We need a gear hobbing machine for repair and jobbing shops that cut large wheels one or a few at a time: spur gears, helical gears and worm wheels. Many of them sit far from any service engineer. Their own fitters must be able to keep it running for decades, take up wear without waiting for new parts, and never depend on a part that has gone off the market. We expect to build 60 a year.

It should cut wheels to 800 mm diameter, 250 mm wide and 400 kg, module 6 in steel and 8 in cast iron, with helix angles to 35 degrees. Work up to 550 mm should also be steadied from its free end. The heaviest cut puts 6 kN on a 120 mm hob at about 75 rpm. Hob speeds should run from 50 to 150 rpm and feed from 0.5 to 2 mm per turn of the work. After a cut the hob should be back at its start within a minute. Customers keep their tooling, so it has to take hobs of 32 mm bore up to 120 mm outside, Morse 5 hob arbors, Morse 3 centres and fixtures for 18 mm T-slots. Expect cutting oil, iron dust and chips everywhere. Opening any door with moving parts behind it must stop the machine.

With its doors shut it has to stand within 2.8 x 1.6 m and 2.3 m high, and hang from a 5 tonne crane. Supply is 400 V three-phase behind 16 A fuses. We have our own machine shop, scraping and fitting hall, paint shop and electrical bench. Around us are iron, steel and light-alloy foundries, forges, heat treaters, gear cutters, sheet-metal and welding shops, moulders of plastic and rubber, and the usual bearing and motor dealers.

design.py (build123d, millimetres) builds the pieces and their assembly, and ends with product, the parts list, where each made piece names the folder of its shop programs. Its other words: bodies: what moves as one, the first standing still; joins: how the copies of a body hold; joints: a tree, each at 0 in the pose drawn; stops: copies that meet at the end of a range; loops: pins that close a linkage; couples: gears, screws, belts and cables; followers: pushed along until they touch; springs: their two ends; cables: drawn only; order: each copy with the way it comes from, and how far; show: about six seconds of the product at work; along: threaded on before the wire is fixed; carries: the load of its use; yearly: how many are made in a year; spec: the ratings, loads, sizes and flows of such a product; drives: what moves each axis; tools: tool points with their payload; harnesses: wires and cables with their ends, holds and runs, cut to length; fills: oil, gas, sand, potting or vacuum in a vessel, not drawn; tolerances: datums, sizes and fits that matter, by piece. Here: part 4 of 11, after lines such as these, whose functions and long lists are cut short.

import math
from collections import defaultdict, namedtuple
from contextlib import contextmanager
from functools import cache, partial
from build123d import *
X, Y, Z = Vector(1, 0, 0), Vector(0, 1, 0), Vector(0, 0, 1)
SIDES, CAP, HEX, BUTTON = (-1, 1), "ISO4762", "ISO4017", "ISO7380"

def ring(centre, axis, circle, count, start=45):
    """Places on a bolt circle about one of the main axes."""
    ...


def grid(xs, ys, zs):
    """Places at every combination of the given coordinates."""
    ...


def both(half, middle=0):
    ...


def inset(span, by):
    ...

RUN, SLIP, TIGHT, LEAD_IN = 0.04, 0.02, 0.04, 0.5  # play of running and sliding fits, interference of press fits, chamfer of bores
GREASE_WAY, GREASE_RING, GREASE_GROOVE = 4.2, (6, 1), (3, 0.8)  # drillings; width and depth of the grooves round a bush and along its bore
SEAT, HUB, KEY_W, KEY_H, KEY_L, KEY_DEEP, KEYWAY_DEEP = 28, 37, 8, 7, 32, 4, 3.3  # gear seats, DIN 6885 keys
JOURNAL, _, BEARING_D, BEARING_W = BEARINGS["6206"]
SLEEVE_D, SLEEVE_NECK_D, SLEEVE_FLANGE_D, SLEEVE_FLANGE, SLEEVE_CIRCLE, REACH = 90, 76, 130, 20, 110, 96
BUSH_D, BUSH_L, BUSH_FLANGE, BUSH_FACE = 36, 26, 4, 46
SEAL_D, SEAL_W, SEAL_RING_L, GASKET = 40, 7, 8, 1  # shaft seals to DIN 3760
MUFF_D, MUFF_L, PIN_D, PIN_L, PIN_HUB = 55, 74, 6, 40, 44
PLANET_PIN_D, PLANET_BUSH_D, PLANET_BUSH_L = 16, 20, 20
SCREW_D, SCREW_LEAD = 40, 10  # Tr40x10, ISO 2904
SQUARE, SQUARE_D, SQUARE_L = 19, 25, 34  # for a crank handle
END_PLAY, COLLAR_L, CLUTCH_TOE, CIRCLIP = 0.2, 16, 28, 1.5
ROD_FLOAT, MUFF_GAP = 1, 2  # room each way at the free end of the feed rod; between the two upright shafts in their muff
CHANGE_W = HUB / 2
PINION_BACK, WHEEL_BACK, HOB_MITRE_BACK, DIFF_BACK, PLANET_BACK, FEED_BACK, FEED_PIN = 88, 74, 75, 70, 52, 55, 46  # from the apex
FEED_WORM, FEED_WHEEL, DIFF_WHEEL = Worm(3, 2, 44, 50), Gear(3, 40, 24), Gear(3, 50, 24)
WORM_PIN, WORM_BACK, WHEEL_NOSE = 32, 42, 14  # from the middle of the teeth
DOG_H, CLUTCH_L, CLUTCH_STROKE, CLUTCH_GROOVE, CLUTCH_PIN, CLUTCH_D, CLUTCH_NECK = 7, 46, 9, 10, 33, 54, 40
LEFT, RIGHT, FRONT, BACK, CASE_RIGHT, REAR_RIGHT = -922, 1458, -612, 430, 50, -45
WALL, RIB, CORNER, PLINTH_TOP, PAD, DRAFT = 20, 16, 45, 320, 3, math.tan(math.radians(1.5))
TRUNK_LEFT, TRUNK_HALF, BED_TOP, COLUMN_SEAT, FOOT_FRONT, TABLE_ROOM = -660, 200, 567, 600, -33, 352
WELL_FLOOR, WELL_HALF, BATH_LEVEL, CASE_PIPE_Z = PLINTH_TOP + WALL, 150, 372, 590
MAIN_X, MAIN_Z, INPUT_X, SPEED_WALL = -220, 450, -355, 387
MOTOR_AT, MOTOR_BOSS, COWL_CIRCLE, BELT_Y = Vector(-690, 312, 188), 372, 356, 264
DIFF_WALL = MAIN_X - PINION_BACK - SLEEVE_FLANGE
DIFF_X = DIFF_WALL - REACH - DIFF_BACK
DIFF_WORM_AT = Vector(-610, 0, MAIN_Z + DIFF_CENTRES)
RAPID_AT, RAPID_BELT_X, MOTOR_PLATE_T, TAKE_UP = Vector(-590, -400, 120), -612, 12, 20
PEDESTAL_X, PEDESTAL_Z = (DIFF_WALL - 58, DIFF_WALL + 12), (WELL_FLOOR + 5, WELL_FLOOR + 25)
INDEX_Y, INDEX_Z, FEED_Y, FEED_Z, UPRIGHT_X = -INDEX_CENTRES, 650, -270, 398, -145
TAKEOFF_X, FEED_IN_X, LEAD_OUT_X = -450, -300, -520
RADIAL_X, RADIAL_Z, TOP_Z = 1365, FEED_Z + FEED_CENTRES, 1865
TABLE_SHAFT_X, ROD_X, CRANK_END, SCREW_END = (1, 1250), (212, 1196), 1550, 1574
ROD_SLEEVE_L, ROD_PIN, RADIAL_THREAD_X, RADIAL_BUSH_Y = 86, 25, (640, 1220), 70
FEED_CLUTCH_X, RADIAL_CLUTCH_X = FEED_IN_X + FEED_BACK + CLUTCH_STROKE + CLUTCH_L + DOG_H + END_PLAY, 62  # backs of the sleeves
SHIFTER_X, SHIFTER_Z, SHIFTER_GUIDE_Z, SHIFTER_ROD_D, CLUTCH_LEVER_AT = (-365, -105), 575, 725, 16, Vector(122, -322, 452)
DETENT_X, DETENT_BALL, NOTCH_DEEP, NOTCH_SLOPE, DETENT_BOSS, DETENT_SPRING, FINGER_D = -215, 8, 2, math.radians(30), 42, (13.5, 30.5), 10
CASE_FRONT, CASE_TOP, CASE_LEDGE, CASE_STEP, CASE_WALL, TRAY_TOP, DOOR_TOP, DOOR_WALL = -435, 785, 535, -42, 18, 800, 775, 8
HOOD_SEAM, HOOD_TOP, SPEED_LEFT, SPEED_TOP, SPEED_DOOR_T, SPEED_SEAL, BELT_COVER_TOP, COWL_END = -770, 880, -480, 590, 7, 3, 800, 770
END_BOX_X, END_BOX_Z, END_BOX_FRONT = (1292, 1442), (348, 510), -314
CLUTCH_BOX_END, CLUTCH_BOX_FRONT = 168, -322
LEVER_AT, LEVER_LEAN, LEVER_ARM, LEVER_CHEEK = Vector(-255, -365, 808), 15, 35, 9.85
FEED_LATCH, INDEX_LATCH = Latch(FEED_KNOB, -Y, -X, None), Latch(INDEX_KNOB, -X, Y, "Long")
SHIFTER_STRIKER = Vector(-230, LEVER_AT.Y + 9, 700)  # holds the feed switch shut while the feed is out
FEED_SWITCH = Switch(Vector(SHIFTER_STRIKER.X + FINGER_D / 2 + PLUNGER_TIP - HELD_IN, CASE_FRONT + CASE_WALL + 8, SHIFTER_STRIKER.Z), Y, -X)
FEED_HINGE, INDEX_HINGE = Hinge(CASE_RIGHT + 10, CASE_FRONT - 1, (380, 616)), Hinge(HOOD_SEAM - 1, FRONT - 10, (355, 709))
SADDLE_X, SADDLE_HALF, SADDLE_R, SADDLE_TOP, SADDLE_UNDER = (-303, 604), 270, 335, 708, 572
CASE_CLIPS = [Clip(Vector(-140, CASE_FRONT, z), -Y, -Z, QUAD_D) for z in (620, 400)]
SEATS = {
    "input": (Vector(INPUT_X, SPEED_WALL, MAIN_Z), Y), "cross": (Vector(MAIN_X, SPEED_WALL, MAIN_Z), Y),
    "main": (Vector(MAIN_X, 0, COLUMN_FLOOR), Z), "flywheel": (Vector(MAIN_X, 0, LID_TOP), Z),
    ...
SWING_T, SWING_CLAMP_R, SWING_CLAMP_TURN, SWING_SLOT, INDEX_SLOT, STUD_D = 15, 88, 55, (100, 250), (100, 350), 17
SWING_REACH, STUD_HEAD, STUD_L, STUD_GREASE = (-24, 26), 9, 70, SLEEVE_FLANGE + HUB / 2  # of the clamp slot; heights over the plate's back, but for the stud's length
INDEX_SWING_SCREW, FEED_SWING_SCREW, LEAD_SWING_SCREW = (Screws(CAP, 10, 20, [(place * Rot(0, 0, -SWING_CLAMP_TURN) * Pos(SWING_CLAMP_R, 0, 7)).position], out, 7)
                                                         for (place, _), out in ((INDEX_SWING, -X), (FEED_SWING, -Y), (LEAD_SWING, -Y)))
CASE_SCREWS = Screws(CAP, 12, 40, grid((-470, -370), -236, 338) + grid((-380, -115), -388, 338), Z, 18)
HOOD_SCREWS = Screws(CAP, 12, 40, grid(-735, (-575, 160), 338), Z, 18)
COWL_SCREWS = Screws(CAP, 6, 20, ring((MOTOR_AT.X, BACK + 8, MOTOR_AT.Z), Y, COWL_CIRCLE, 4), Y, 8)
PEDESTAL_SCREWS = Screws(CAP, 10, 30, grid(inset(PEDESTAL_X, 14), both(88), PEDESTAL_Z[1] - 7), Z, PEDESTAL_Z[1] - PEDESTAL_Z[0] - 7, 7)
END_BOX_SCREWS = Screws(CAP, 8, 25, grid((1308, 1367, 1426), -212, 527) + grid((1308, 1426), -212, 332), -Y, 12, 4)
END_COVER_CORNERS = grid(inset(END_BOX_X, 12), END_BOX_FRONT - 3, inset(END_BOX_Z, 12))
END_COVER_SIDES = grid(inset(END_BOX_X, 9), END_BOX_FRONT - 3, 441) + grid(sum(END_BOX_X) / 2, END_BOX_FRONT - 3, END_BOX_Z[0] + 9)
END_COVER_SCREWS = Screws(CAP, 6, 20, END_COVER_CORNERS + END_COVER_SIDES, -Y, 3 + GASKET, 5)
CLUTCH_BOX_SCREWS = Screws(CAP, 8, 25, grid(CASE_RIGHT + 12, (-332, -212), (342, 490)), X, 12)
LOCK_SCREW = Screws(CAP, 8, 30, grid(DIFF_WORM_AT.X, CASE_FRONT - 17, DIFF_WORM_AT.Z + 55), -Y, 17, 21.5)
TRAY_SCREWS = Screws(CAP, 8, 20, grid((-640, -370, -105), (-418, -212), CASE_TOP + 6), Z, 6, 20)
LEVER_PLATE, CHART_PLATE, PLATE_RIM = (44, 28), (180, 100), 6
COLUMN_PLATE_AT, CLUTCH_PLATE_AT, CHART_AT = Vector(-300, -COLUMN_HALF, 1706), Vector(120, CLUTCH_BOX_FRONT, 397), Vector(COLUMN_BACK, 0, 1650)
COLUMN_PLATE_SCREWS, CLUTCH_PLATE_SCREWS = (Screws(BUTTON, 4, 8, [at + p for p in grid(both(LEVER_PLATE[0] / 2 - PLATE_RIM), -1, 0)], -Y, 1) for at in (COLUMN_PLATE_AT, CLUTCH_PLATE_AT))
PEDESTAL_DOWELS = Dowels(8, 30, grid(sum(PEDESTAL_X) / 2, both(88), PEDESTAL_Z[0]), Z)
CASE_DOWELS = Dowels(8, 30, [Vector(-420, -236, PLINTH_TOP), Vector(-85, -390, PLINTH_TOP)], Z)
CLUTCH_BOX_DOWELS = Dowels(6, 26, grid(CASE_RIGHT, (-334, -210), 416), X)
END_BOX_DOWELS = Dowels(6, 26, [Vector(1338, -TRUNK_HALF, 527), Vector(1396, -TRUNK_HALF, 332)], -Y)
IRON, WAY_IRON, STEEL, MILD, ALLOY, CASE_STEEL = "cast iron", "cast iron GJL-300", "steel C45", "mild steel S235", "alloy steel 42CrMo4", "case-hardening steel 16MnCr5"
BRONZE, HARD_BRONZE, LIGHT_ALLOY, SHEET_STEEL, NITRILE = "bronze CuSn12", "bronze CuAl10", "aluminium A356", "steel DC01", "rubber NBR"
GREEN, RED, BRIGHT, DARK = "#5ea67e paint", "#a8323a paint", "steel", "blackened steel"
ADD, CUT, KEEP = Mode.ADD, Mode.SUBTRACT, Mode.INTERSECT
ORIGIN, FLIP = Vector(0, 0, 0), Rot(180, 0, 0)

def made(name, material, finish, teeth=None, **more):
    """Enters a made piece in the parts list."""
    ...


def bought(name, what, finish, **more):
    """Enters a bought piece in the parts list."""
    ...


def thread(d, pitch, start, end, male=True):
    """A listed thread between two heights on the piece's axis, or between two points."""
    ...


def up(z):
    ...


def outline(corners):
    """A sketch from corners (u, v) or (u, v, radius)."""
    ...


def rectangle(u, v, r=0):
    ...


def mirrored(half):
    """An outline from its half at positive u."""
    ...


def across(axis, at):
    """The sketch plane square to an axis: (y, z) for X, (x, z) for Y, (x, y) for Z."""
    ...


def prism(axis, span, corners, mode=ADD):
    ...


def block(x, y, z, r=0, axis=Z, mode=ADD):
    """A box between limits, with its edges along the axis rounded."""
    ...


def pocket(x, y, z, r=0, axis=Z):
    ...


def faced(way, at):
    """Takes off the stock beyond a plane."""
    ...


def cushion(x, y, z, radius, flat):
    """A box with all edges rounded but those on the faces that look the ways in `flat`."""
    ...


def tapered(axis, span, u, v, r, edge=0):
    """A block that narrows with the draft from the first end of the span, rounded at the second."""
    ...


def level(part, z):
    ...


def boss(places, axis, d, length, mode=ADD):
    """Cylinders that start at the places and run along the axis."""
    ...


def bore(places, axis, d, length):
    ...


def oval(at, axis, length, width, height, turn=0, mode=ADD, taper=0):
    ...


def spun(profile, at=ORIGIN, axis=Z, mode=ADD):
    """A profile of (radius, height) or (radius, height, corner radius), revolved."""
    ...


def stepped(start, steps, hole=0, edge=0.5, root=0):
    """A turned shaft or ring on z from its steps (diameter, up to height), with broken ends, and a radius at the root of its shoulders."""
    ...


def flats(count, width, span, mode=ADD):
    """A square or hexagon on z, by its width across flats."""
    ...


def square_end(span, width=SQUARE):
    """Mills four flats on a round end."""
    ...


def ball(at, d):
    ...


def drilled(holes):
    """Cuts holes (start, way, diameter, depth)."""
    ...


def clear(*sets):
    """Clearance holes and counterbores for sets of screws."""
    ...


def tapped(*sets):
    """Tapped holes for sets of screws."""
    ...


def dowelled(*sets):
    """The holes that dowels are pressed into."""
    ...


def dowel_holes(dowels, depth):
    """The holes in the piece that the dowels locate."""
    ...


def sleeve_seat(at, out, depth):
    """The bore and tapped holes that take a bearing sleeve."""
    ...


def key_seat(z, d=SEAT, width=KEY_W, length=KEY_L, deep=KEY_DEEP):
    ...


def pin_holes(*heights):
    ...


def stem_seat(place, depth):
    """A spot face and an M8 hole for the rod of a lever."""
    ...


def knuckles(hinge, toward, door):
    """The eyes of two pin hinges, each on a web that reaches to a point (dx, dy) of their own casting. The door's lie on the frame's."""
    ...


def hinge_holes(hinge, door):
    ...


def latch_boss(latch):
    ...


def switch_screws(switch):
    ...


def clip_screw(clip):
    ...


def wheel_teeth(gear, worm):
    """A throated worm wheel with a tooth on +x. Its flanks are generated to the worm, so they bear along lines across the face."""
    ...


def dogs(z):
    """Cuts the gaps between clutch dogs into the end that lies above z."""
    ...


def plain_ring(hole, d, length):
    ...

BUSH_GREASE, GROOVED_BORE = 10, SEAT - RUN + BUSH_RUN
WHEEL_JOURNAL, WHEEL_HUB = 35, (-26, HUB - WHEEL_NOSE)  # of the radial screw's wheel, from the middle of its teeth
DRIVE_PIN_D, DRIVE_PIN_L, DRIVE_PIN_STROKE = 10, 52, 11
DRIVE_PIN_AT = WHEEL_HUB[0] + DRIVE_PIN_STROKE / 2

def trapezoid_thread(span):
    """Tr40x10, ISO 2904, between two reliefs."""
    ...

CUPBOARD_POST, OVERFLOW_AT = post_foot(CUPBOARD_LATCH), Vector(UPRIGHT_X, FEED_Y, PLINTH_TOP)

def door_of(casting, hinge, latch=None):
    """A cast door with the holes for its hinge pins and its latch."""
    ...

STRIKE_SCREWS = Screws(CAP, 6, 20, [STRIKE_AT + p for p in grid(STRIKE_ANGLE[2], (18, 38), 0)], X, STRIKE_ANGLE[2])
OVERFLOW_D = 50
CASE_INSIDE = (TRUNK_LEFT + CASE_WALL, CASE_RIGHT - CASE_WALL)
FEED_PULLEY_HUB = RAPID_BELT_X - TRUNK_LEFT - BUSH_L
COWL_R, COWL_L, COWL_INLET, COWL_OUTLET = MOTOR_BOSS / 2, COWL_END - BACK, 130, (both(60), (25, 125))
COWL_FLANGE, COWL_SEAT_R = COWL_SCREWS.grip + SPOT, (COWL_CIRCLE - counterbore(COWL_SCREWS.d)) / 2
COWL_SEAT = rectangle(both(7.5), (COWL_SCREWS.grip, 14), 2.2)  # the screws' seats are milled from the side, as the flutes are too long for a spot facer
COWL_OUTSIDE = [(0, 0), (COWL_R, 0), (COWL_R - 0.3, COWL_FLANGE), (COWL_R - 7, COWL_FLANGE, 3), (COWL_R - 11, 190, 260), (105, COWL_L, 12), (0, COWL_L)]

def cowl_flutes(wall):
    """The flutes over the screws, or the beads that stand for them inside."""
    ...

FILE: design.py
def cowl_skin():
    with BuildPart() as skin:
        spun(COWL_OUTSIDE)
        add(cowl_flutes(0), mode=CUT)
    return skin.part


def motor_cowl_casting():
    with BuildPart() as room:
        spun([(0, 0), (COWL_R - 14, 0), (COWL_R - 18, 188, 253), (100, COWL_L - 7, 6), (0, COWL_L - 7)])
        add(cowl_flutes(8), mode=CUT)
    with BuildPart() as cowl:
        add(cowl_skin())
        add(room.part, mode=CUT)
        bore(Z * COWL_L, -Z, COWL_INLET, 10)
        pocket((-COWL_R, -120), *COWL_OUTLET, 15, X)  # air outlet underneath
    return cowl.part


@made("Motor cowl", IRON, GREEN)
def make_motor_cowl():
    with BuildPart() as cowl:
        add(motor_cowl_casting())
        seat = extrude(across(X, COWL_SEAT_R) * outline(COWL_SEAT), 20, mode=Mode.PRIVATE)
        with PolarLocations(0, 4, 45):
            add(seat, mode=CUT)
        clear(COWL_SCREWS._replace(seats=ring(Z * COWL_SCREWS.grip, Z, COWL_CIRCLE, 4), out=Z))
    return cowl.part


# ---------------------------------------------------------------- differential
CAGE_SEAT, CAGE_D, CAGE_BORE, CAGE_END, CAGE_WINDOW, PLANET_SHOE_W = 108, 138, 118, 22, 60, 32
CAGE_SCREW = Vector(CAGE_D / 2 - 5, 0, CAGE_END)
PEDESTAL_WEB = (DIFF_WALL - 24, DIFF_WALL)


def sun_pedestal_casting():
    middle = sum(PEDESTAL_WEB) / 2
    with BuildPart() as pedestal:
        for end in PEDESTAL_X:
            add(tapered(X, (middle, end), both(102), (PEDESTAL_Z[0] - 10, PEDESTAL_Z[1]), 4))
        extrude(across(X, middle) * outline(mirrored([(76, PEDESTAL_Z[0]), (68, MAIN_Z + 68, 60)])), DIFF_WALL - middle, both=True, taper=2)
        pocket(PEDESTAL_X, both(110), (PLINTH_TOP, PEDESTAL_Z[0]))
    return pedestal.part


@made("Sun pedestal", IRON, RED)
def make_sun_pedestal():
    """Stands on the floor of the gear well and carries the shaft between main bevel and differential."""
    with BuildPart() as pedestal:
        add(sun_pedestal_casting())
        sleeve_seat(*SEATS["sun"], PEDESTAL_WEB[1] - PEDESTAL_WEB[0])
        clear(PEDESTAL_SCREWS)
        dowel_holes(PEDESTAL_DOWELS, PEDESTAL_Z[1] - PEDESTAL_Z[0])
    return pedestal.part


@made("Differential wheel", BRONZE, "bronze", DIFF_WHEEL)
def make_differential_wheel():
    """Its long hub runs on the sleeve of the output shaft."""
    with BuildPart() as wheel:
        wheel_teeth(DIFF_WHEEL, FEED_WORM)
        stepped(TRUNK_LEFT + WALL - DIFF_WORM_AT.X, [(CAGE_SEAT + 2 * TIGHT, 44)], SLEEVE_D + 0.1)  # pressing it in closes the bore by 0.06
    return wheel.part


@made("Differential cage", STEEL, DARK)
def make_differential_cage():
    start = DIFF_WORM_AT.X + DIFF_WHEEL.face / 2 - DIFF_X
    with BuildPart() as cage:
        stepped(start, [(CAGE_D, CAGE_END)], 105, 1)
        bore((0, 0, start), Z, CAGE_SEAT, 33)
        bore((0, 0, start + 40), Z, CAGE_BORE, 100)
        bore((-CAGE_D, 0, 0), X, PLANET_PIN_D, 2 * CAGE_D)
        bore((0, -CAGE_D, -CAGE_END), Y, CAGE_WINDOW, 2 * CAGE_D)
        bore(CAGE_SCREW, -Z, 5, CAGE_END)
    return cage.part


@made("Planet shoe", BRONZE, "bronze")
def make_planet_shoe():
    """Takes a planet's thrust on its flat; its back lies in the bore of the cage."""
    with BuildPart() as shoe:
        boss(Z * -PLANET_SHOE_W / 2, Z, CAGE_BORE, PLANET_SHOE_W)
        block((PLANET_BACK + 0.1, CAGE_D), both(PLANET_SHOE_W / 2), both(PLANET_SHOE_W), mode=KEEP)
        bore(ORIGIN, X, PLANET_PIN_D, CAGE_D)
    return shoe.part


@made("Planet pin", CASE_STEEL, BRIGHT)
def make_planet_pin():
    with BuildPart() as pin:
        stepped(1 - CAGE_D / 2, [(PLANET_PIN_D - RUN, CAGE_D / 2 - 1)], edge=1)
    return pin.part


def plain_shaft(span, pins=(), keys=()):
    with BuildPart() as shaft:
        stepped(span[0], [(SEAT - RUN, span[1])], edge=1)
        if pins:
            pin_holes(*pins)
        for z in keys:
            key_seat(z)
    return shaft.part


DIFF_COLLAR, DIFF_SHOULDER, LOCK_STEP = WELL_HALF - BUSH_FLANGE - COLLAR_L, SLEEVE_FLANGE - CASE_FRONT, 34
DIFF_KEY, DIFF_END = DIFF_SHOULDER + (HUB - 1) / 2, DIFF_SHOULDER + HUB - 1


@made("Differential worm shaft", STEEL, BRIGHT)
def make_differential_worm_shaft():
    """Its front end takes the last lead change gear, between a pinned collar and an end washer."""
    with BuildPart() as shaft:
        add(plain_shaft((-176, DIFF_END), (WORM_PIN, *both(DIFF_COLLAR + COLLAR_L / 2), DIFF_SHOULDER - COLLAR_L / 2), [DIFF_KEY]))
        bore(Z * DIFF_END, -Z, 10, 24)
    return shaft.part


@made("Differential lock", MILD, DARK)
def make_differential_lock():
    """Slips on the worm shaft's key and holds the cage still for spur gears. For helical work a gear spacer takes its place."""
    reach = LOCK_SCREW.seats[0].Z - DIFF_WORM_AT.Z
    with BuildPart() as lock:
        prism(Z, (-SLEEVE_FLANGE, CHANGE_W), [(-22, -22, 20), (reach + 14, -14, 10), (reach + 14, 14, 10), (-22, 22, 20)])
        pocket((-30, LOCK_STEP), both(30), (-SLEEVE_FLANGE, 0))
        bore(ORIGIN, Z, SEAT, CHANGE_W)
        pocket((0, SEAT / 2 + KEYWAY_DEEP), both(KEY_W / 2), (0, CHANGE_W))
        clear(LOCK_SCREW._replace(seats=[Vector(reach, 0, LOCK_SCREW.grip - SLEEVE_FLANGE)], out=Z))
    return lock.part


# ---------------------------------------------------------------- feed gear case, index housing and their doors
UPRIGHT_SHELVES = (FEED_Z + FEED_BACK + BUSH_FLANGE + END_PLAY, 750)
UPRIGHT_MUFF = UPRIGHT_SHELVES[1] + BUSH_FLANGE
SHIFTER_LUGS = ((SHIFTER_X[0] - CLUTCH_STROKE - 20, SHIFTER_X[0] - CLUTCH_STROKE), (SHIFTER_X[1], SHIFTER_X[1] + 20))
SHIFTER_RODS = grid(CASE_STEP, LEVER_AT.Y, (SHIFTER_Z, SHIFTER_GUIDE_Z))
# The feed shaft's bush beyond the dam is greased from behind the index door
CASE_NIPPLE, CASE_WAY_PLUG = Vector(TRUNK_LEFT, FEED_Y + 45, FEED_Z), Vector(TRUNK_LEFT + BUSH_GREASE, -TRUNK_HALF, FEED_Z)
CASE_GREASE_WAYS = [(CASE_NIPPLE, X, 5, BUSH_GREASE + 2), (CASE_WAY_PLUG, -Y, GREASE_WAY, CASE_WAY_PLUG.Y - FEED_Y - SEAT / 2)]
DAM_X, DAM_TOP, CASE_GLASS = (RAPID_BELT_X + 20, RAPID_BELT_X + 30), 380, Vector(-90, CASE_FRONT, BATH_LEVEL)
FEED_SWITCH_CABLE, FEED_SWITCH_HOLES = Vector(-115, CASE_FRONT, FEED_SWITCH.at.Z), [Vector(p.X, CASE_FRONT, p.Z) for p in switch_screws(FEED_SWITCH).seats]  # tapped right through


def gear_case_casting():
    y, room, floor = (CASE_FRONT, -TRUNK_HALF), (CASE_FRONT + CASE_WALL, -TRUNK_HALF - 14), PLINTH_TOP + CASE_WALL
    with BuildPart() as case:
        prism(Y, y, [(TRUNK_LEFT, PLINTH_TOP), (CASE_RIGHT, PLINTH_TOP), (CASE_RIGHT, CASE_LEDGE, 20), (CASE_STEP, CASE_LEDGE, 4), (CASE_STEP, CASE_TOP, 25), (TRUNK_LEFT, CASE_TOP)])
        prism(Y, (CASE_FRONT, CASE_FRONT + WALL), [(-100, PLINTH_TOP), (CASE_RIGHT, PLINTH_TOP), (CASE_RIGHT, DOOR_TOP, CORNER), (-100, DOOR_TOP)])
        spun([(66, 0), (98, 0), (96, 34, 10), (66, 34)], Vector(CASE_STEP, INDEX_Y, INDEX_Z), X)
        pocket((CASE_STEP + 7, 0), (-SADDLE_HALF - 3, -TRUNK_HALF), (CASE_LEDGE + 5, CASE_TOP))
        prism(Y, room, [(CASE_INSIDE[0], floor, 5), (CASE_INSIDE[1], floor, 8), (CASE_INSIDE[1], CASE_LEDGE - 16, 8), (CASE_STEP - WALL, CASE_LEDGE - 16, 8),
                        (CASE_STEP - WALL, CASE_TOP - WALL, 8), (CASE_INSIDE[0], CASE_TOP - WALL, 8)], CUT)
        pocket((-622, -100), (-402, -226), (CASE_TOP - WALL, CASE_TOP), 15)
        knuckles(FEED_HINGE, (-14, 16), False)
        # a dam keeps the oil bath from the rapid motor's belt
        block(DAM_X, room, (floor, DAM_TOP))
        pocket(both(20, RAPID_BELT_X), (-400, -222), (PLINTH_TOP, floor), 10)
        prism(Y, (room[1], -TRUNK_HALF), [(-636, DAM_TOP + 5, 10), (-240, DAM_TOP + 5, 20), (-240, 640, 20), (-636, 640, 20)], CUT)
        # shelves of the upright shaft, lugs of the shifter
        for z in (UPRIGHT_SHELVES[0], UPRIGHT_SHELVES[1] - BUSH_L):
            prism(Z, (z, z + BUSH_L), [(UPRIGHT_X - 30, room[1]), (UPRIGHT_X - 30, FEED_Y - 30, 25), (UPRIGHT_X + 30, FEED_Y - 30, 25), (UPRIGHT_X + 30, room[1])])
        for x, z in (*[(x, SHIFTER_Z) for x in SHIFTER_LUGS], (SHIFTER_LUGS[0], SHIFTER_GUIDE_Z)):
            block(x, (room[0] - 10, LEVER_AT.Y + 18), both(20, z), 8, X)
        block((FEED_SWITCH.at.X - 10, FEED_SWITCH.at.X + 55), (room[0], FEED_SWITCH.at.Y), both(18, FEED_SWITCH.at.Z), 6, Y)
    return case.part


@made("Gear case", IRON, GREEN)
def make_gear_case():
    with BuildPart() as case:
        add(gear_case_casting())
        drilled([
            *[hole for p in SHIFTER_RODS for hole in ((p, -X, SHIFTER_ROD_D, CASE_STEP - SHIFTER_LUGS[0][0]), (p, X, SHIFTER_ROD_D + 1, 40))],
            (CASE_NIPPLE, X, 6, 7), (CASE_WAY_PLUG, -Y, 5, 14), *CASE_GREASE_WAYS,
            ((UPRIGHT_X, FEED_Y, FEED_Z), Z, BUSH_D, 360), (OVERFLOW_AT, Z, OVERFLOW_D, CASE_WALL), ((TRUNK_LEFT, FEED_Y, FEED_Z), X, BUSH_D, CASE_RIGHT - TRUNK_LEFT),
            ((CASE_STEP, INDEX_Y, INDEX_Z), -X, BUSH_D, WALL), (DIFF_WORM_AT + Y * CASE_FRONT, Y, SEAT + 1, CASE_WALL), (CASE_GLASS, Y, 33, CASE_WALL),
            (FEED_SWITCH_CABLE, Y, 12, CASE_WALL), *[(p, Y, 4, FEED_SWITCH.at.Y - CASE_FRONT) for p in FEED_SWITCH_HOLES],
        ])
        for seat in ("index", "take-off", "feed", "lead"):
            sleeve_seat(*SEATS[seat], CASE_WALL)
        clear(CASE_SCREWS)
        dowel_holes(CASE_DOWELS, CASE_WALL)
        tapped(TRAY_SCREWS, CLUTCH_BOX_SCREWS, LOCK_SCREW, INDEX_SWING_SCREW, FEED_SWING_SCREW, LEAD_SWING_SCREW, *map(clip_screw, CASE_CLIPS))
        dowelled(CLUTCH_BOX_DOWELS)
        hinge_holes(FEED_HINGE, False)
    return case.part


TRAY_SEAM = -325
TRAY_LID_X, TRAY_LID_Y, LEVER_SLOT = (TRUNK_LEFT + 2, -88), (CASE_FRONT + 4, -TRUNK_HALF - 1), rectangle(both(19, LEVER_AT.X), both(10.1, LEVER_AT.Y), 4.5)


def tray_lid_casting():
    with BuildPart() as lid:
        block(TRAY_LID_X, TRAY_LID_Y, (CASE_TOP, TRAY_TOP), 14)
        fillet(level(lid, TRAY_TOP), 3)
        add(tapered(Z, (TRAY_TOP, CASE_TOP + 7), (TRAY_LID_X[0] + 30, -345), inset(TRAY_LID_Y, 24), 14, 4), mode=CUT)
        prism(Y, TRAY_LID_Y, [(TRAY_SEAM - 3, TRAY_TOP), (TRAY_SEAM, TRAY_TOP - 2.5), (TRAY_SEAM + 3, TRAY_TOP)], CUT)  # tray and lever cover are one casting
        spun([(0, 0), (32, 0), (28, 18, 8), (0, 18)], Vector(LEVER_AT.X, LEVER_AT.Y, TRAY_TOP))
    return lid.part


@made("Tray lid", IRON, GREEN)
def make_tray_lid():
    with BuildPart() as lid:
        add(tray_lid_casting())
        prism(Z, (CASE_TOP, TRAY_TOP + 20), LEVER_SLOT, CUT)
        bore(LEVER_AT - Y * 40, Y, 8, 80)
        bore((UPRIGHT_X, FEED_Y, CASE_TOP), Z, MUFF_D + 2, 20)
        clear(TRAY_SCREWS)
    return lid.part


@made("Feed lever", STEEL, BRIGHT)
def make_feed_lever():
    with BuildPart() as lever:
        spun([(0, -LEVER_ARM), (5, -LEVER_ARM), (7, -10), (9, 14), (8, 62), (11, 66), (7, 76), (14, 112, 40), (9, 142, 7), (0, 142)])
        ball(ORIGIN, 30)
        ball((0, 0, -LEVER_ARM), 16)
        bore(Z * (-LEVER_ARM - 7), -Z, 16, 2)
        for s in SIDES:
            pocket(both(20), (s * LEVER_CHEEK, s * 20), both(16))
        bore((0, -20, 0), Y, 8.05, 40)
    return lever.part


@bought("Wave washer", "DIN137 M8", DARK)
def make_wave_washer():
    return plain_ring(8.4, 15, 0.5)


LEVER_TAIL = LEVER_AT + Vector(math.sin(math.radians(LEVER_LEAN)), 0, -math.cos(math.radians(LEVER_LEAN))) * LEVER_ARM
FORK_FLOOR, FORK_TOP = LEVER_TAIL.Z - 13, CASE_TOP - 5
DETENT_AT, YOKE_AT = Vector(DETENT_X, LEVER_AT.Y, SHIFTER_Z), Vector(FEED_CLUTCH_X - CLUTCH_GROOVE, FEED_Y, FEED_Z)
YOKE_Y, YOKE_HALF, YOKE_MOUTH = (FEED_Y - 32, FEED_Y + 16), 34, CLUTCH_NECK + 1
GUIDE_X, GUIDE_BORE = (-272, -200), SHIFTER_ROD_D + 0.2
FIXTURE_HOLES = [(Vector(x, LEVER_AT.Y + 8, z), -Y, 9, 16) for x, z in ((-197, 465), (-222, 540), (-190, 540), (-242, 680))]  # hold the shifter while it is milled


def shifter_casting():
    groove, foot = YOKE_AT.X, FEED_Z - YOKE_HALF - 6
    arm = [(groove - 15, foot, 8), (groove + 15, foot, 8), (groove + 18, SHIFTER_Z), (LEVER_TAIL.X + 18, FORK_TOP, 3), (LEVER_TAIL.X - 18, FORK_TOP, 3), (groove - 50, SHIFTER_Z)]
    with BuildPart() as shifter:
        boss((SHIFTER_X[0], LEVER_AT.Y, SHIFTER_Z), X, 32, SHIFTER_X[1] - SHIFTER_X[0])
        spun([(0, GUIDE_X[0]), *[(16, x) for x in inset(GUIDE_X, 4)], (0, GUIDE_X[1])], (0, LEVER_AT.Y, SHIFTER_GUIDE_Z), X)
        extrude(across(Y, LEVER_AT.Y) * outline(arm), 8, both=True, taper=2)
        add(tapered(Y, (LEVER_AT.Y, YOKE_Y[1]), both(10, groove), both(YOKE_HALF, FEED_Z), 4))
        spun([(0, 0), (11, 0), (10, DETENT_BOSS), (0, DETENT_BOSS)], DETENT_AT, Y)
    return shifter.part


@made("Shifter", "ductile iron", DARK)
def make_shifter():
    """Its long boss slides on the lower rod, and the upper rod keeps it from turning. The lever's tail stands in the slot at the top; the yoke straddles the clutch sleeve"""
    with BuildPart() as shifter:
        add(shifter_casting())
        pocket(both(8.05, LEVER_TAIL.X), both(8, LEVER_AT.Y), (FORK_FLOOR, CASE_TOP + 5), 4.5, Y)
        for s in SIDES:
            pocket((YOKE_AT.X + s * FINGER_D / 2, YOKE_AT.X + s * 12), YOKE_Y, both(YOKE_HALF, FEED_Z))
        oval(YOKE_AT + (-10, 15, 0), X, YOKE_MOUTH + 30, YOKE_MOUTH, 20, 90, CUT)
        drilled([*[((x[0], LEVER_AT.Y, z), X, d, x[1] - x[0]) for x, z, d in ((SHIFTER_X, SHIFTER_Z, SHIFTER_ROD_D), (GUIDE_X, SHIFTER_GUIDE_Z, GUIDE_BORE))],
                 (DETENT_AT, Y, 8.5, DETENT_BOSS), (DETENT_AT + Y * DETENT_BOSS, -Y, 10, 16), (SHIFTER_STRIKER, -Y, FINGER_D, 18), *FIXTURE_HOLES])
    return shifter.part


NOTCH_ROOT = (SHIFTER_ROD_D - RUN) / 2 - NOTCH_DEEP


@made("Shifter rod", STEEL, BRIGHT)
def make_shifter_rod():
    """Pressed into the wall of the case. Two notches hold the clutch in and out; z = 0 in the one that holds it out."""
    half = (NOTCH_DEEP + 0.5) / math.tan(NOTCH_SLOPE)
    with BuildPart() as rod:
        stepped(SHIFTER_LUGS[0][0] - DETENT_X, [(SHIFTER_ROD_D - RUN, CASE_STEP - WALL - DETENT_X), (SHIFTER_ROD_D + TIGHT, CASE_STEP - DETENT_X)], edge=1)
        for z in (0, -CLUTCH_STROKE):
            spun([(NOTCH_ROOT, z), *[(NOTCH_ROOT + NOTCH_DEEP + 0.5, edge) for edge in both(half, z)]], mode=CUT)
    return rod.part


@bought("Detent ball", f"BALL {DETENT_BALL}", BRIGHT)
def make_detent_ball():
    with BuildPart() as detent:
        ball(ORIGIN, DETENT_BALL)
    return detent.part


SPRING_WIRE, SPRING_D, SPRING_COILS, SPRING_FREE = 1, 7.5, 8, 24


@made("Detent spring", "spring steel", DARK)
def make_detent_spring():
    return plain_ring(SPRING_D - 2 * SPRING_WIRE, SPRING_D, DETENT_SPRING[1] - DETENT_SPRING[0])


INDEX_SHAFT_X = (TRUNK_LEFT + REACH + HUB, TABLE_SHAFT_X[0])


@made("Index shaft", ALLOY, BRIGHT)
def make_index_shaft():
    length = INDEX_SHAFT_X[1] - INDEX_SHAFT_X[0]
    return plain_shaft((0, length), [TAKEOFF_X + WORM_PIN - INDEX_SHAFT_X[0]], inset((0, length), 18))


CLUTCH_DRIVE = CLUTCH_PIN + CLUTCH_STROKE / 2
FEED_COLLAR_X = TRUNK_LEFT - BUSH_FLANGE - END_PLAY - COLLAR_L
FEED_SHAFT_PINS = (RAPID_BELT_X + 7 - FEED_PULLEY_HUB, LEAD_OUT_X - FEED_PIN, FEED_CLUTCH_X - CLUTCH_DRIVE, UPRIGHT_X + FEED_PIN, FEED_COLLAR_X + COLLAR_L / 2, RADIAL_CLUTCH_X + CLUTCH_DRIVE)
CIRCLIPS_X = (FEED_IN_X + CLUTCH_TOE - CIRCLIP - 0.1, FEED_IN_X + FEED_BACK + 0.1)


@made("Feed shaft", STEEL, BRIGHT)
def make_feed_shaft():
    with BuildPart() as shaft:
        add(plain_shaft((TRUNK_LEFT - 21, RADIAL_CLUTCH_X + CLUTCH_L + 10), FEED_SHAFT_PINS))
        for x in CIRCLIPS_X:
            spun(rectangle((13.3, 15), (x - 0.05, x + CIRCLIP + 0.05)), mode=CUT)
    return shaft.part


@bought("Circlip", "circlip DIN 471 28x1.5", DARK, material="spring steel", flexible=True)
def make_circlip():
    with BuildPart() as clip:
        add(plain_ring(26.6, 34, CIRCLIP))
        pocket((0, 20), both(2), (0, CIRCLIP))
    return clip.part


@made("Lower upright shaft", STEEL, BRIGHT)
def make_lower_upright_shaft():
    end = UPRIGHT_MUFF + HUB - FEED_Z
    return plain_shaft((26, end), [FEED_PIN], [end - 18])


SWING_HOLES = [Vector(92, -24, 0), Vector(215, 19, 0)]  # for the screws of the milling fixture


def swing_plate(slot):
    """Turns on a sleeve's flange and carries the studs of the middle change gears and of an idler"""
    length, middle = slot[1] - slot[0], Vector(sum(slot) / 2, 0, 0)
    with BuildPart() as plate:
        with BuildSketch():
            Circle(SLEEVE_FLANGE_D / 2 + 11)
            SlotArc(Edge.make_circle(SWING_CLAMP_R - 6, start_angle=SWING_REACH[0] - SWING_CLAMP_TURN - 2, end_angle=-1), 48)
        extrude(amount=SWING_T)
        oval(middle - X * 15, Z, length + 86, 52, SWING_T)
        bore(ORIGIN, Z, SLEEVE_FLANGE_D + 0.1, SWING_T)
        oval(middle, Z, length + 14, 14, SWING_T, mode=CUT)
        pocket(inset(slot, -16), both(11.5), (0, STUD_HEAD), 7)
        bore(SWING_HOLES, Z, 5.5, SWING_T)
        for width, floor in ((11, 0), (18, 7)):
            with BuildSketch(Plane.XY.offset(floor)):
                SlotArc(Edge.make_circle(SWING_CLAMP_R, start_angle=SWING_REACH[0] - SWING_CLAMP_TURN, end_angle=SWING_REACH[1] - SWING_CLAMP_TURN), width)
            extrude(amount=SWING_T, mode=CUT)
    return plate.part


@made("Swing plate", MILD, DARK)
def make_swing_plate():
    return swing_plate(SWING_SLOT)


@made("Index swing plate", MILD, DARK)
def make_index_swing_plate():
    return swing_plate(INDEX_SLOT)


@made("Stud sleeve", CASE_STEEL, BRIGHT)
def make_stud_sleeve():
    with BuildPart() as sleeve:
        stepped(SWING_T, [(38, SLEEVE_FLANGE - 0.1), (STUD_D - RUN, SLEEVE_FLANGE + HUB + 0.1)], 12.5, root=0.8)
        bore((-STUD_D, 0, STUD_GREASE), X, 3, 2 * STUD_D)
    return sleeve.part


@made("Gear stud", ALLOY, DARK, threads=[thread(12, 1.75, STUD_L - 24, STUD_L), thread(6, 1, STUD_L - 7, STUD_L, False)])
def make_gear_stud():
    """Grease goes from the nipple in its end to its neck, and through the stud sleeve into the bush"""
    way = STUD_GREASE - STUD_HEAD
    with BuildPart() as stud:
        stepped(-8, [(28, 0), (12, way - 3), (10.5, way + 3), (12, STUD_L)])
        for s in SIDES:
            pocket(both(15), (s * 11, s * 15), (-8, 0))
        drilled([(Z * STUD_L, -Z, 6, 7), (Z * STUD_L, -Z, 3, STUD_L - way + 2), ((-6, 0, way), X, 2.5, 12)])
    return stud.part


@made("Stud bush", BRONZE, "bronze")
def make_stud_bush():
    """Its key joins the two middle change gears."""
    with BuildPart() as bush:
        stepped(0, [(SEAT - SLIP, HUB)], STUD_D)
        key_seat(HUB / 2)
    return bush.part


@bought("Large washer", "heavy washer DIN 6340 13, hardened", DARK, material=STEEL)
def make_large_washer():
    return plain_ring(13, 35, 5)


@bought("Tee bolt", "T-slot bolt DIN 787 M12x14x70", DARK, material=STEEL, threads=[thread(12, 1.75, 20, 70)])
def make_tee_bolt():
    with BuildPart() as bolt:
        flats(4, 22, (-8, 0))
        stepped(0, [(12, 70)])
    return bolt.part


def feed_door_casting():
    x, y, z = (TRUNK_LEFT + 2, CASE_RIGHT), (FRONT, CASE_FRONT - 2), (PLINTH_TOP + 3, DOOR_TOP)
    with BuildPart() as door:
        prism(Z, (z[0], z[0] + 14), [(x[0], FRONT - 4), (CASE_RIGHT + 4, FRONT - 4, CORNER + 4), (CASE_RIGHT + 4, y[1]), (x[0], y[1])])
        fillet([e for e in level(door, z[0] + 14) if e.center().X > x[0] + 1 and e.center().Y < y[1] - 1], 3)
        add(cushion(x, y, z, CORNER, [-X, Y, -Z]))
        add(cushion((x[0], x[1] - DOOR_WALL), (y[0] + DOOR_WALL, y[1]), (z[0], z[1] - DOOR_WALL), CORNER - DOOR_WALL, [-X, Y, -Z]), mode=CUT)
        latch_boss(FEED_LATCH)
        for z in FEED_HINGE.heights:  # heels that stop the door short of the table shaft
            block((FEED_HINGE.x, FEED_HINGE.x + 18), both(6, FEED_HINGE.y), (z, z + 20))
        knuckles(FEED_HINGE, (-14, -16), True)
    return door.part


@made("Feed door", LIGHT_ALLOY, GREEN)
def make_feed_door():
    return door_of(feed_door_casting(), FEED_HINGE, FEED_LATCH)


HOOD_BEAD, HOOD_PANEL = (10, 3), ((-410, -190), (808, 860))  # width and height of the bead round the door; the sunk panel over the tray


def hood_section(wall=0, floor=PLINTH_TOP):
    """The index housing and its door, seen from the left."""
    front, back, top = FRONT + wall, TRUNK_HALF - wall, HOOD_TOP - wall
    return [(front, floor), (front, top, 125 - wall), (-70 - wall / 2, top, 160 - wall), (back, 640 - wall / 2, 70 - wall), (back, floor)]


def hood_body(span, wall, radius, end, floor=PLINTH_TOP):
    with BuildPart(mode=Mode.PRIVATE) as body:
        prism(X, span, hood_section(wall, floor))
        fillet([e for e in body.faces().sort_by(Axis.X)[end].edges() if e.center().Z > floor + 1], radius)
    return body.part


def index_housing_casting():
    with BuildPart() as housing:
        add(hood_body((HOOD_SEAM, TRUNK_LEFT - 0.5), 0, 14, -1))
        prism(X, (HOOD_SEAM, TRUNK_LEFT - 12), hood_section(11), CUT)
        prism(X, (HOOD_SEAM, TRUNK_LEFT), [(CASE_FRONT + 5, PLINTH_TOP), (CASE_FRONT + 5, CASE_TOP - 8, 20), (-20, CASE_TOP - 8, 20), (170, 610, 20), (170, PLINTH_TOP)], CUT)
        prism(X, (HOOD_SEAM, TRUNK_LEFT), [(-550, PLINTH_TOP), (-550, 700, 20), (-400, 700), (-400, PLINTH_TOP)], CUT)  # for the lead change gears
        pocket((TRUNK_LEFT - 3, TRUNK_LEFT), *HOOD_PANEL, 8, X)
        for seat in HOOD_SCREWS.seats:
            block(both(28, seat.X), both(32, seat.Y), (PLINTH_TOP, seat.Z), 4)
        knuckles(INDEX_HINGE, (16, 14), False)
    return housing.part


@made("Index housing", IRON, GREEN)
def make_index_housing():
    with BuildPart() as housing:
        add(index_housing_casting())
        clear(HOOD_SCREWS)
        tapped(STRIKE_SCREWS)
        hinge_holes(INDEX_HINGE, False)
    return housing.part


def index_door_casting():
    with BuildPart() as door:
        add(hood_body((HOOD_SEAM - 2 - HOOD_BEAD[0], HOOD_SEAM - 2), -HOOD_BEAD[1], HOOD_BEAD[1] - 0.5, 0, PLINTH_TOP + 3))
        faced(Y, TRUNK_HALF - 40)
        for z in INDEX_HINGE.heights:
            pocket(both(20, HOOD_SEAM), both(10, FRONT), (z - 46, z + 24))
        add(hood_body((LEFT, HOOD_SEAM - 2), 0, 36, 0, PLINTH_TOP + 3))
        add(hood_body((LEFT + DOOR_WALL, HOOD_SEAM), DOOR_WALL, 36 - DOOR_WALL, 0), mode=CUT)
        latch_boss(INDEX_LATCH)
        knuckles(INDEX_HINGE, (-16, 14), True)
    return door.part


@made("Index door", LIGHT_ALLOY, GREEN)
def make_index_door():
    return door_of(index_door_casting(), INDEX_HINGE, INDEX_LATCH)

# ---------------------------------------------------------------- radial feed
CLUTCH_WALL = CLUTCH_BOX_END - BUSH_L
CLUTCH_BOX_TOP, CRANK_D = 484, 16
CLUTCH_ROOM, CLUTCH_PLUG = ((CLUTCH_BOX_FRONT + 10, -230), (362, CLUTCH_BOX_TOP - 12)), Vector(FEED_SHAFT_PINS[-1], FEED_Y, CLUTCH_BOX_TOP)


def clutch_box_skin():
    flange = (CASE_RIGHT, CASE_RIGHT + CLUTCH_BOX_SCREWS.grip)
    with BuildPart() as box:
        add(tapered(X, flange, (-344, -TRUNK_HALF - 1), (330, 502), 14))
        add(tapered(X, (flange[1], CLUTCH_BOX_END - 8), (CLUTCH_BOX_FRONT - 3, -219), (351, CLUTCH_BOX_TOP + 2), 18, 14))
        spun([(0, 0), (33, 0), (34, 12), (0, 12)], Vector(CLUTCH_BOX_END, FEED_Y, FEED_Z), -X)
        fillet([edge for face in box.faces().filter_by(Axis.X) for wire in face.inner_wires() for edge in wire.edges()], 2)
    return box.part


def clutch_box_casting():
    with BuildPart() as box:
        add(clutch_box_skin())
        add(cushion((CASE_RIGHT, CLUTCH_WALL), *CLUTCH_ROOM, 6, [-X]), mode=CUT)
    return box.part


@made("Clutch box", IRON, GREEN)
def make_clutch_box():
    with BuildPart() as box:
        add(clutch_box_casting())
        drilled([((CLUTCH_BOX_END, FEED_Y, FEED_Z), -X, BUSH_D, BUSH_L), (CLUTCH_LEVER_AT, Y, CRANK_D, 10), (CLUTCH_LEVER_AT, -Y, 42, 5),
                 (CLUTCH_PLUG, -Z, 16, 12), (CLUTCH_PLUG, Z, 26, 5)])
        pocket(both(LEVER_PLATE[0] / 2 + 1, CLUTCH_PLATE_AT.X), (CLUTCH_BOX_FRONT - 5, CLUTCH_BOX_FRONT), both(LEVER_PLATE[1] / 2 + 1, CLUTCH_PLATE_AT.Z), 4.05, Y)
        tapped(CLUTCH_PLATE_SCREWS)
        clear(CLUTCH_BOX_SCREWS)
        dowel_holes(CLUTCH_BOX_DOWELS, CLUTCH_BOX_SCREWS.grip)
    return box.part


CRANK_FINGER, CRANK_ARM = Vector(FEED_Z - CLUTCH_LEVER_AT.Z, CLUTCH_LEVER_AT.X - RADIAL_CLUTCH_X - CLUTCH_GROOVE, 0), (-21, -11)


@made("Clutch crank", MILD, DARK)
def make_clutch_crank():
    """The finger in its end stands in the groove of the clutch sleeve. z runs out through the wall"""
    with BuildPart() as crank:
        oval(CRANK_FINGER / 2 + Z * CRANK_ARM[0], Z, CRANK_FINGER.length + 24, 24, CRANK_ARM[1] - CRANK_ARM[0], math.degrees(math.atan2(CRANK_FINGER.Y, CRANK_FINGER.X)))
        drilled([(ORIGIN, -Z, 12, 30), (CRANK_FINGER, -Z, FINGER_D, 30)])
    return crank.part


@made("Crank spindle", MILD, DARK)
def make_crank_spindle():
    """Welded into the clutch crank"""
    with BuildPart() as spindle:
        stepped(CRANK_ARM[0] + 1, [(12 - SLIP, CRANK_ARM[1]), (22, -10), (CRANK_D - RUN, 21)])
        pin_holes(14)
    return spindle.part


CLUTCH_STEM = up(28) * Rot(0, 0, 40) * Rot(0, 60, 0) * up(21)


@made("Clutch lever hub", STEEL, DARK, threads=[thread(8, 1.25, CLUTCH_STEM.position, (CLUTCH_STEM * up(-11)).position, False)])
def make_clutch_lever_hub():
    with BuildPart() as hub:
        spun([(0, 0.7), (18, 0.7), (25, 10, 8), (25, 44, 20), (0, 44)])
        bore(ORIGIN, Z, CRANK_D, 22)
        pin_holes(14)
        stem_seat(CLUTCH_STEM, 11)
    return hub.part


@bought("Friction washer", "wave spring washer DIN 137 B16", DARK, material="spring steel", flexible=True)
def make_friction_washer():
    return plain_ring(17, 30, 0.7)


LEVER_L, STEM_L, RELIEF_D, RELIEF_W = 84, 26, 6.2, 2.5


def lever_rod(length):
    with BuildPart() as rod:
        stepped(-10, [(8, -RELIEF_W), (RELIEF_D, 0), (11, length), (RELIEF_D, length + RELIEF_W), (8, length + 12)], edge=1)
    return rod.part


def rod_threads(length):
    return [thread(8, 1.25, -10, -RELIEF_W), thread(8, 1.25, length + RELIEF_W, length + 12)]


@made("Lever rod", STEEL, BRIGHT, threads=rod_threads(LEVER_L))
def make_lever_rod():
    return lever_rod(LEVER_L)


@made("Knob stem", STEEL, BRIGHT, threads=rod_threads(STEM_L))
def make_knob_stem():
    return lever_rod(STEM_L)


# The feed rod is located in the end box, and floats in the clutch box
ROD_JOINTS = (CLUTCH_BOX_END + ROD_FLOAT + ROD_SLEEVE_L / 2, ROD_X[1] + 1)
CLUTCH_HEAD = CLUTCH_WALL - BUSH_FLANGE - ROD_FLOAT
DOG_ROOT = CLUTCH_HEAD - RADIAL_CLUTCH_X - CLUTCH_L - DOG_H - CLUTCH_STROKE - ROD_FLOAT


@made("Clutch shaft", CASE_STEEL, BRIGHT)
def make_clutch_shaft():
    """z runs to the left from the back of its head."""
    with BuildPart() as shaft:
        stepped(CLUTCH_HEAD - ROD_X[0] + 2, [(SEAT - RUN, 0), (CLUTCH_D, DOG_ROOT + DOG_H)], root=0.8)
        dogs(DOG_ROOT)
        pin_holes(CLUTCH_HEAD - ROD_JOINTS[0] + ROD_PIN)
    return shaft.part


@made("Rod sleeve", STEEL, BRIGHT)
def make_rod_sleeve():
    with BuildPart() as sleeve:
        stepped(-ROD_SLEEVE_L / 2, [(42, ROD_SLEEVE_L / 2)], SEAT, 1.5)
        pin_holes(*both(ROD_PIN))
    return sleeve.part


@made("Feed rod", STEEL, BRIGHT)
def make_feed_rod():
    return plain_shaft((0, ROD_X[1] - ROD_X[0]), [x - ROD_X[0] for x in inset(ROD_JOINTS, ROD_PIN)])


END_BOX_ROOM = (END_BOX_X[0] + 8, RADIAL_X + FEED_BACK + BUSH_FLANGE)
END_COLLAR_X = END_BOX_ROOM[0] + BUSH_FLANGE + END_PLAY
END_BOX_BACK = FEED_Y + FEED_BACK + BUSH_FLANGE
END_GLASS, END_PLUG = Vector(1362, END_BOX_FRONT - 8, 388), Vector(RADIAL_X, -272, END_BOX_Z[1])
END_OIL_WAYS = grid(RADIAL_X, END_BOX_BACK, both(29, FEED_Z))  # oil and air: the box and the bed's worm chamber are one bath
END_BOSS_X, END_BOX_FACE = inset(END_BOX_ROOM, -BUSH_L - SEAL_W - 1), END_BOX_FRONT + GASKET


def end_box_skin():
    with BuildPart() as box:
        add(tapered(Y, (-TRUNK_HALF - 16, END_BOX_FACE), inset(END_BOX_X, -2), inset(END_BOX_Z, -2.5), 20))
        add(tapered(Y, (-TRUNK_HALF, -TRUNK_HALF - 16), inset(END_BOX_X, -3), (320, 538), 12))
    return box.part


def end_box_room(y):
    with BuildPart(mode=Mode.PRIVATE) as room:
        block(END_BOX_ROOM, y, inset(END_BOX_Z, 10), 12, Y)
        bore([Vector(p.X, y[0], p.Z) for p in END_COVER_SIDES], Y, 11, y[1] - y[0])
        for seat in END_COVER_CORNERS:
            corner = [(at - math.copysign(8, at - sum(span) / 2), at + math.copysign(20, at - sum(span) / 2)) for at, span in ((seat.X, END_BOX_X), (seat.Z, END_BOX_Z))]
            pocket(corner[0], y, corner[1], 8, Y)
    return room.part


def end_box_casting():
    with BuildPart() as box:
        add(end_box_skin())
        boss((END_BOSS_X[0], FEED_Y, FEED_Z), X, 66, END_BOSS_X[1] - END_BOSS_X[0])
        add(end_box_room((END_BOX_FACE, END_BOX_BACK)), mode=CUT)
    return box.part


@made("End box", IRON, GREEN)
def make_end_box():
    with BuildPart() as box:
        add(end_box_casting())
        drilled([((END_BOSS_X[0], FEED_Y, FEED_Z), X, BUSH_D, END_BOSS_X[1] - END_BOSS_X[0]), ((RADIAL_X, END_BOX_BACK, FEED_Z), Y, BUSH_D, 20),
                 *[((x, FEED_Y, FEED_Z), X * -s, SEAL_D, SEAL_W) for x, s in zip(END_BOSS_X, SIDES)], (END_PLUG, -Z, 16, 10), (END_PLUG, Z, 26, 5)])
        bore(END_OIL_WAYS, Y, 10, 20)
        clear(END_BOX_SCREWS)
        dowel_holes(END_BOX_DOWELS, 16)
        tapped(END_COVER_SCREWS)
    return box.part


@made("End box gasket", NITRILE, "black rubber")
def make_end_box_gasket():
    with BuildPart() as gasket:
        block(inset(END_BOX_X, 1), (END_BOX_FRONT, END_BOX_FACE), inset(END_BOX_Z, 1), 17, Y)
        add(end_box_room((END_BOX_FRONT, END_BOX_FACE)), mode=CUT)
        clear(END_COVER_SCREWS)
    return gasket.part


def end_box_cover_casting():
    with BuildPart() as cover:
        add(tapered(Y, (END_BOX_FRONT, END_GLASS.Y), inset(END_BOX_X, 0.5), END_BOX_Z, 18, 3))
    return cover.part


@made("End box cover", IRON, GREEN)
def make_end_box_cover():
    with BuildPart() as cover:
        add(end_box_cover_casting())
        bore(END_GLASS, Y, 33, 8)
        clear(END_COVER_SCREWS)
    return cover.part


END_SHAFT_PINS = (ROD_JOINTS[1] + ROD_PIN, END_COLLAR_X + COLLAR_L / 2, RADIAL_X + FEED_PIN)


@made("Crank shaft", STEEL, BRIGHT)
def make_crank_shaft():
    """Ends in a square for the fine-feed crank. z = 0 at the mitres' apex."""
    end = CRANK_END - RADIAL_X
    with BuildPart() as shaft:
        stepped(ROD_X[1] + 2 - RADIAL_X, [(SEAT - RUN, end - SQUARE_L), (SQUARE_D, end)], edge=1)
        square_end((end - SQUARE_L, end))
        pin_holes(*(x - RADIAL_X for x in END_SHAFT_PINS))
    return shaft.part


RADIAL_COLLAR_Y = END_BOX_BACK + BUSH_L + END_PLAY  # collar and mitre gear take the worm's thrust, each on its end of the box's bush


@made("Radial worm shaft", STEEL, BRIGHT)
def make_radial_worm_shaft():
    return plain_shaft((FEED_Y + 26, RADIAL_BUSH_Y + BUSH_L), (FEED_Y + FEED_PIN, WORM_PIN, RADIAL_COLLAR_Y + COLLAR_L / 2))


RADIAL_BEARINGS, END_PLATE = (RADIAL_X + HUB - WHEEL_NOSE, RIGHT), (both(106), both(70, RADIAL_Z))
DIAL_X, DIAL_L, DIAL_R, DIAL_LINES = RIGHT + BEARING_W, 36, 62, (1, 5.5)
DIAL_INDEX_AT, DIAL_INDEX_L = Vector(DIAL_X, -DIAL_R - 7, RADIAL_Z), 14
PUSH_BORE, RELEASE_L, PIN_SPRING_L, PUSH_TIP = 8.5, 12, 32, 4  # the bore up the radial screw, and what lies in it
PUSH_FLOOR, RELEASE_THREAD = DRIVE_PIN_AT - DRIVE_PIN_D / 2 - PIN_SPRING_L, RELEASE_L + DRIVE_PIN_STROKE + 3
PIN_SPRING_WIRE, PIN_SPRING_COILS, PIN_SPRING_FREE = 0.8, 14, 42
DIAL_LOCK, SHOE_D, SHOE_SINK, SHOE_GAP = Vector(DIAL_X, 72, RADIAL_Z + 30), 40, 4, 0.3


@made("Radial screw", STEEL, BRIGHT, threads=[thread(SCREW_D, SCREW_LEAD, *(x - RADIAL_X for x in RADIAL_THREAD_X)), thread(JOURNAL, 1.5, DIAL_X + DIAL_L - RADIAL_X, DIAL_X + DIAL_L + 18 - RADIAL_X),
                                              thread(10, 1.5, SCREW_END - RADIAL_X - RELEASE_THREAD, SCREW_END - RADIAL_X, False)])
def make_radial_screw():
    """z = 0 in the middle of its wheel. To crank it by its square, the socket screw in the square's end is run in: that pushes the drive pin out of the wheel."""
    span, end = [x - RADIAL_X for x in RADIAL_THREAD_X], SCREW_END - RADIAL_X
    with BuildPart() as screw:
        trapezoid_thread(span)
        stepped(span[1] - 1, [(SEAT, span[1] + 20), (SCREW_D, WHEEL_HUB[0]), (WHEEL_JOURNAL - RUN, WHEEL_HUB[1]),
                              (JOURNAL, DIAL_X + DIAL_L + 18 - RADIAL_X), (SEAT, end - SQUARE_L), (SQUARE_D, end)])
        square_end((end - SQUARE_L, end))
        oval((-SCREW_D / 2, 0, DRIVE_PIN_AT - DRIVE_PIN_STROKE / 2), X, DRIVE_PIN_D + DRIVE_PIN_STROKE + 0.1, DRIVE_PIN_D + 0.1, SCREW_D, mode=CUT)
        drilled([(Z * end, -Z, PUSH_BORE, end - PUSH_FLOOR), (Z * end, -Z, 10, RELEASE_THREAD)])
    return screw.part


@made("Drive pin", ALLOY, BRIGHT)
def make_drive_pin():
    """Slides in the radial screw's slot; the tip of the push rod keeps it centred"""
    with BuildPart() as pin:
        stepped(-DRIVE_PIN_L / 2, [(DRIVE_PIN_D, DRIVE_PIN_L / 2)])
        bore(X * -DRIVE_PIN_D, X, PUSH_TIP + 0.1, 2 * DRIVE_PIN_D)
    return pin.part


@made("Push rod", STEEL, BRIGHT)
def make_push_rod():
    """z = 0 on the drive pin's axis"""
    with BuildPart() as rod:
        stepped(-DRIVE_PIN_D, [(PUSH_TIP, DRIVE_PIN_D / 2), (8, SCREW_END - RADIAL_X - RELEASE_L - DRIVE_PIN_AT)])
    return rod.part


@made("Drive pin spring", "spring steel", DARK)
def make_drive_pin_spring():
    return plain_ring(SPRING_D - 2 * PIN_SPRING_WIRE, SPRING_D, PIN_SPRING_L)
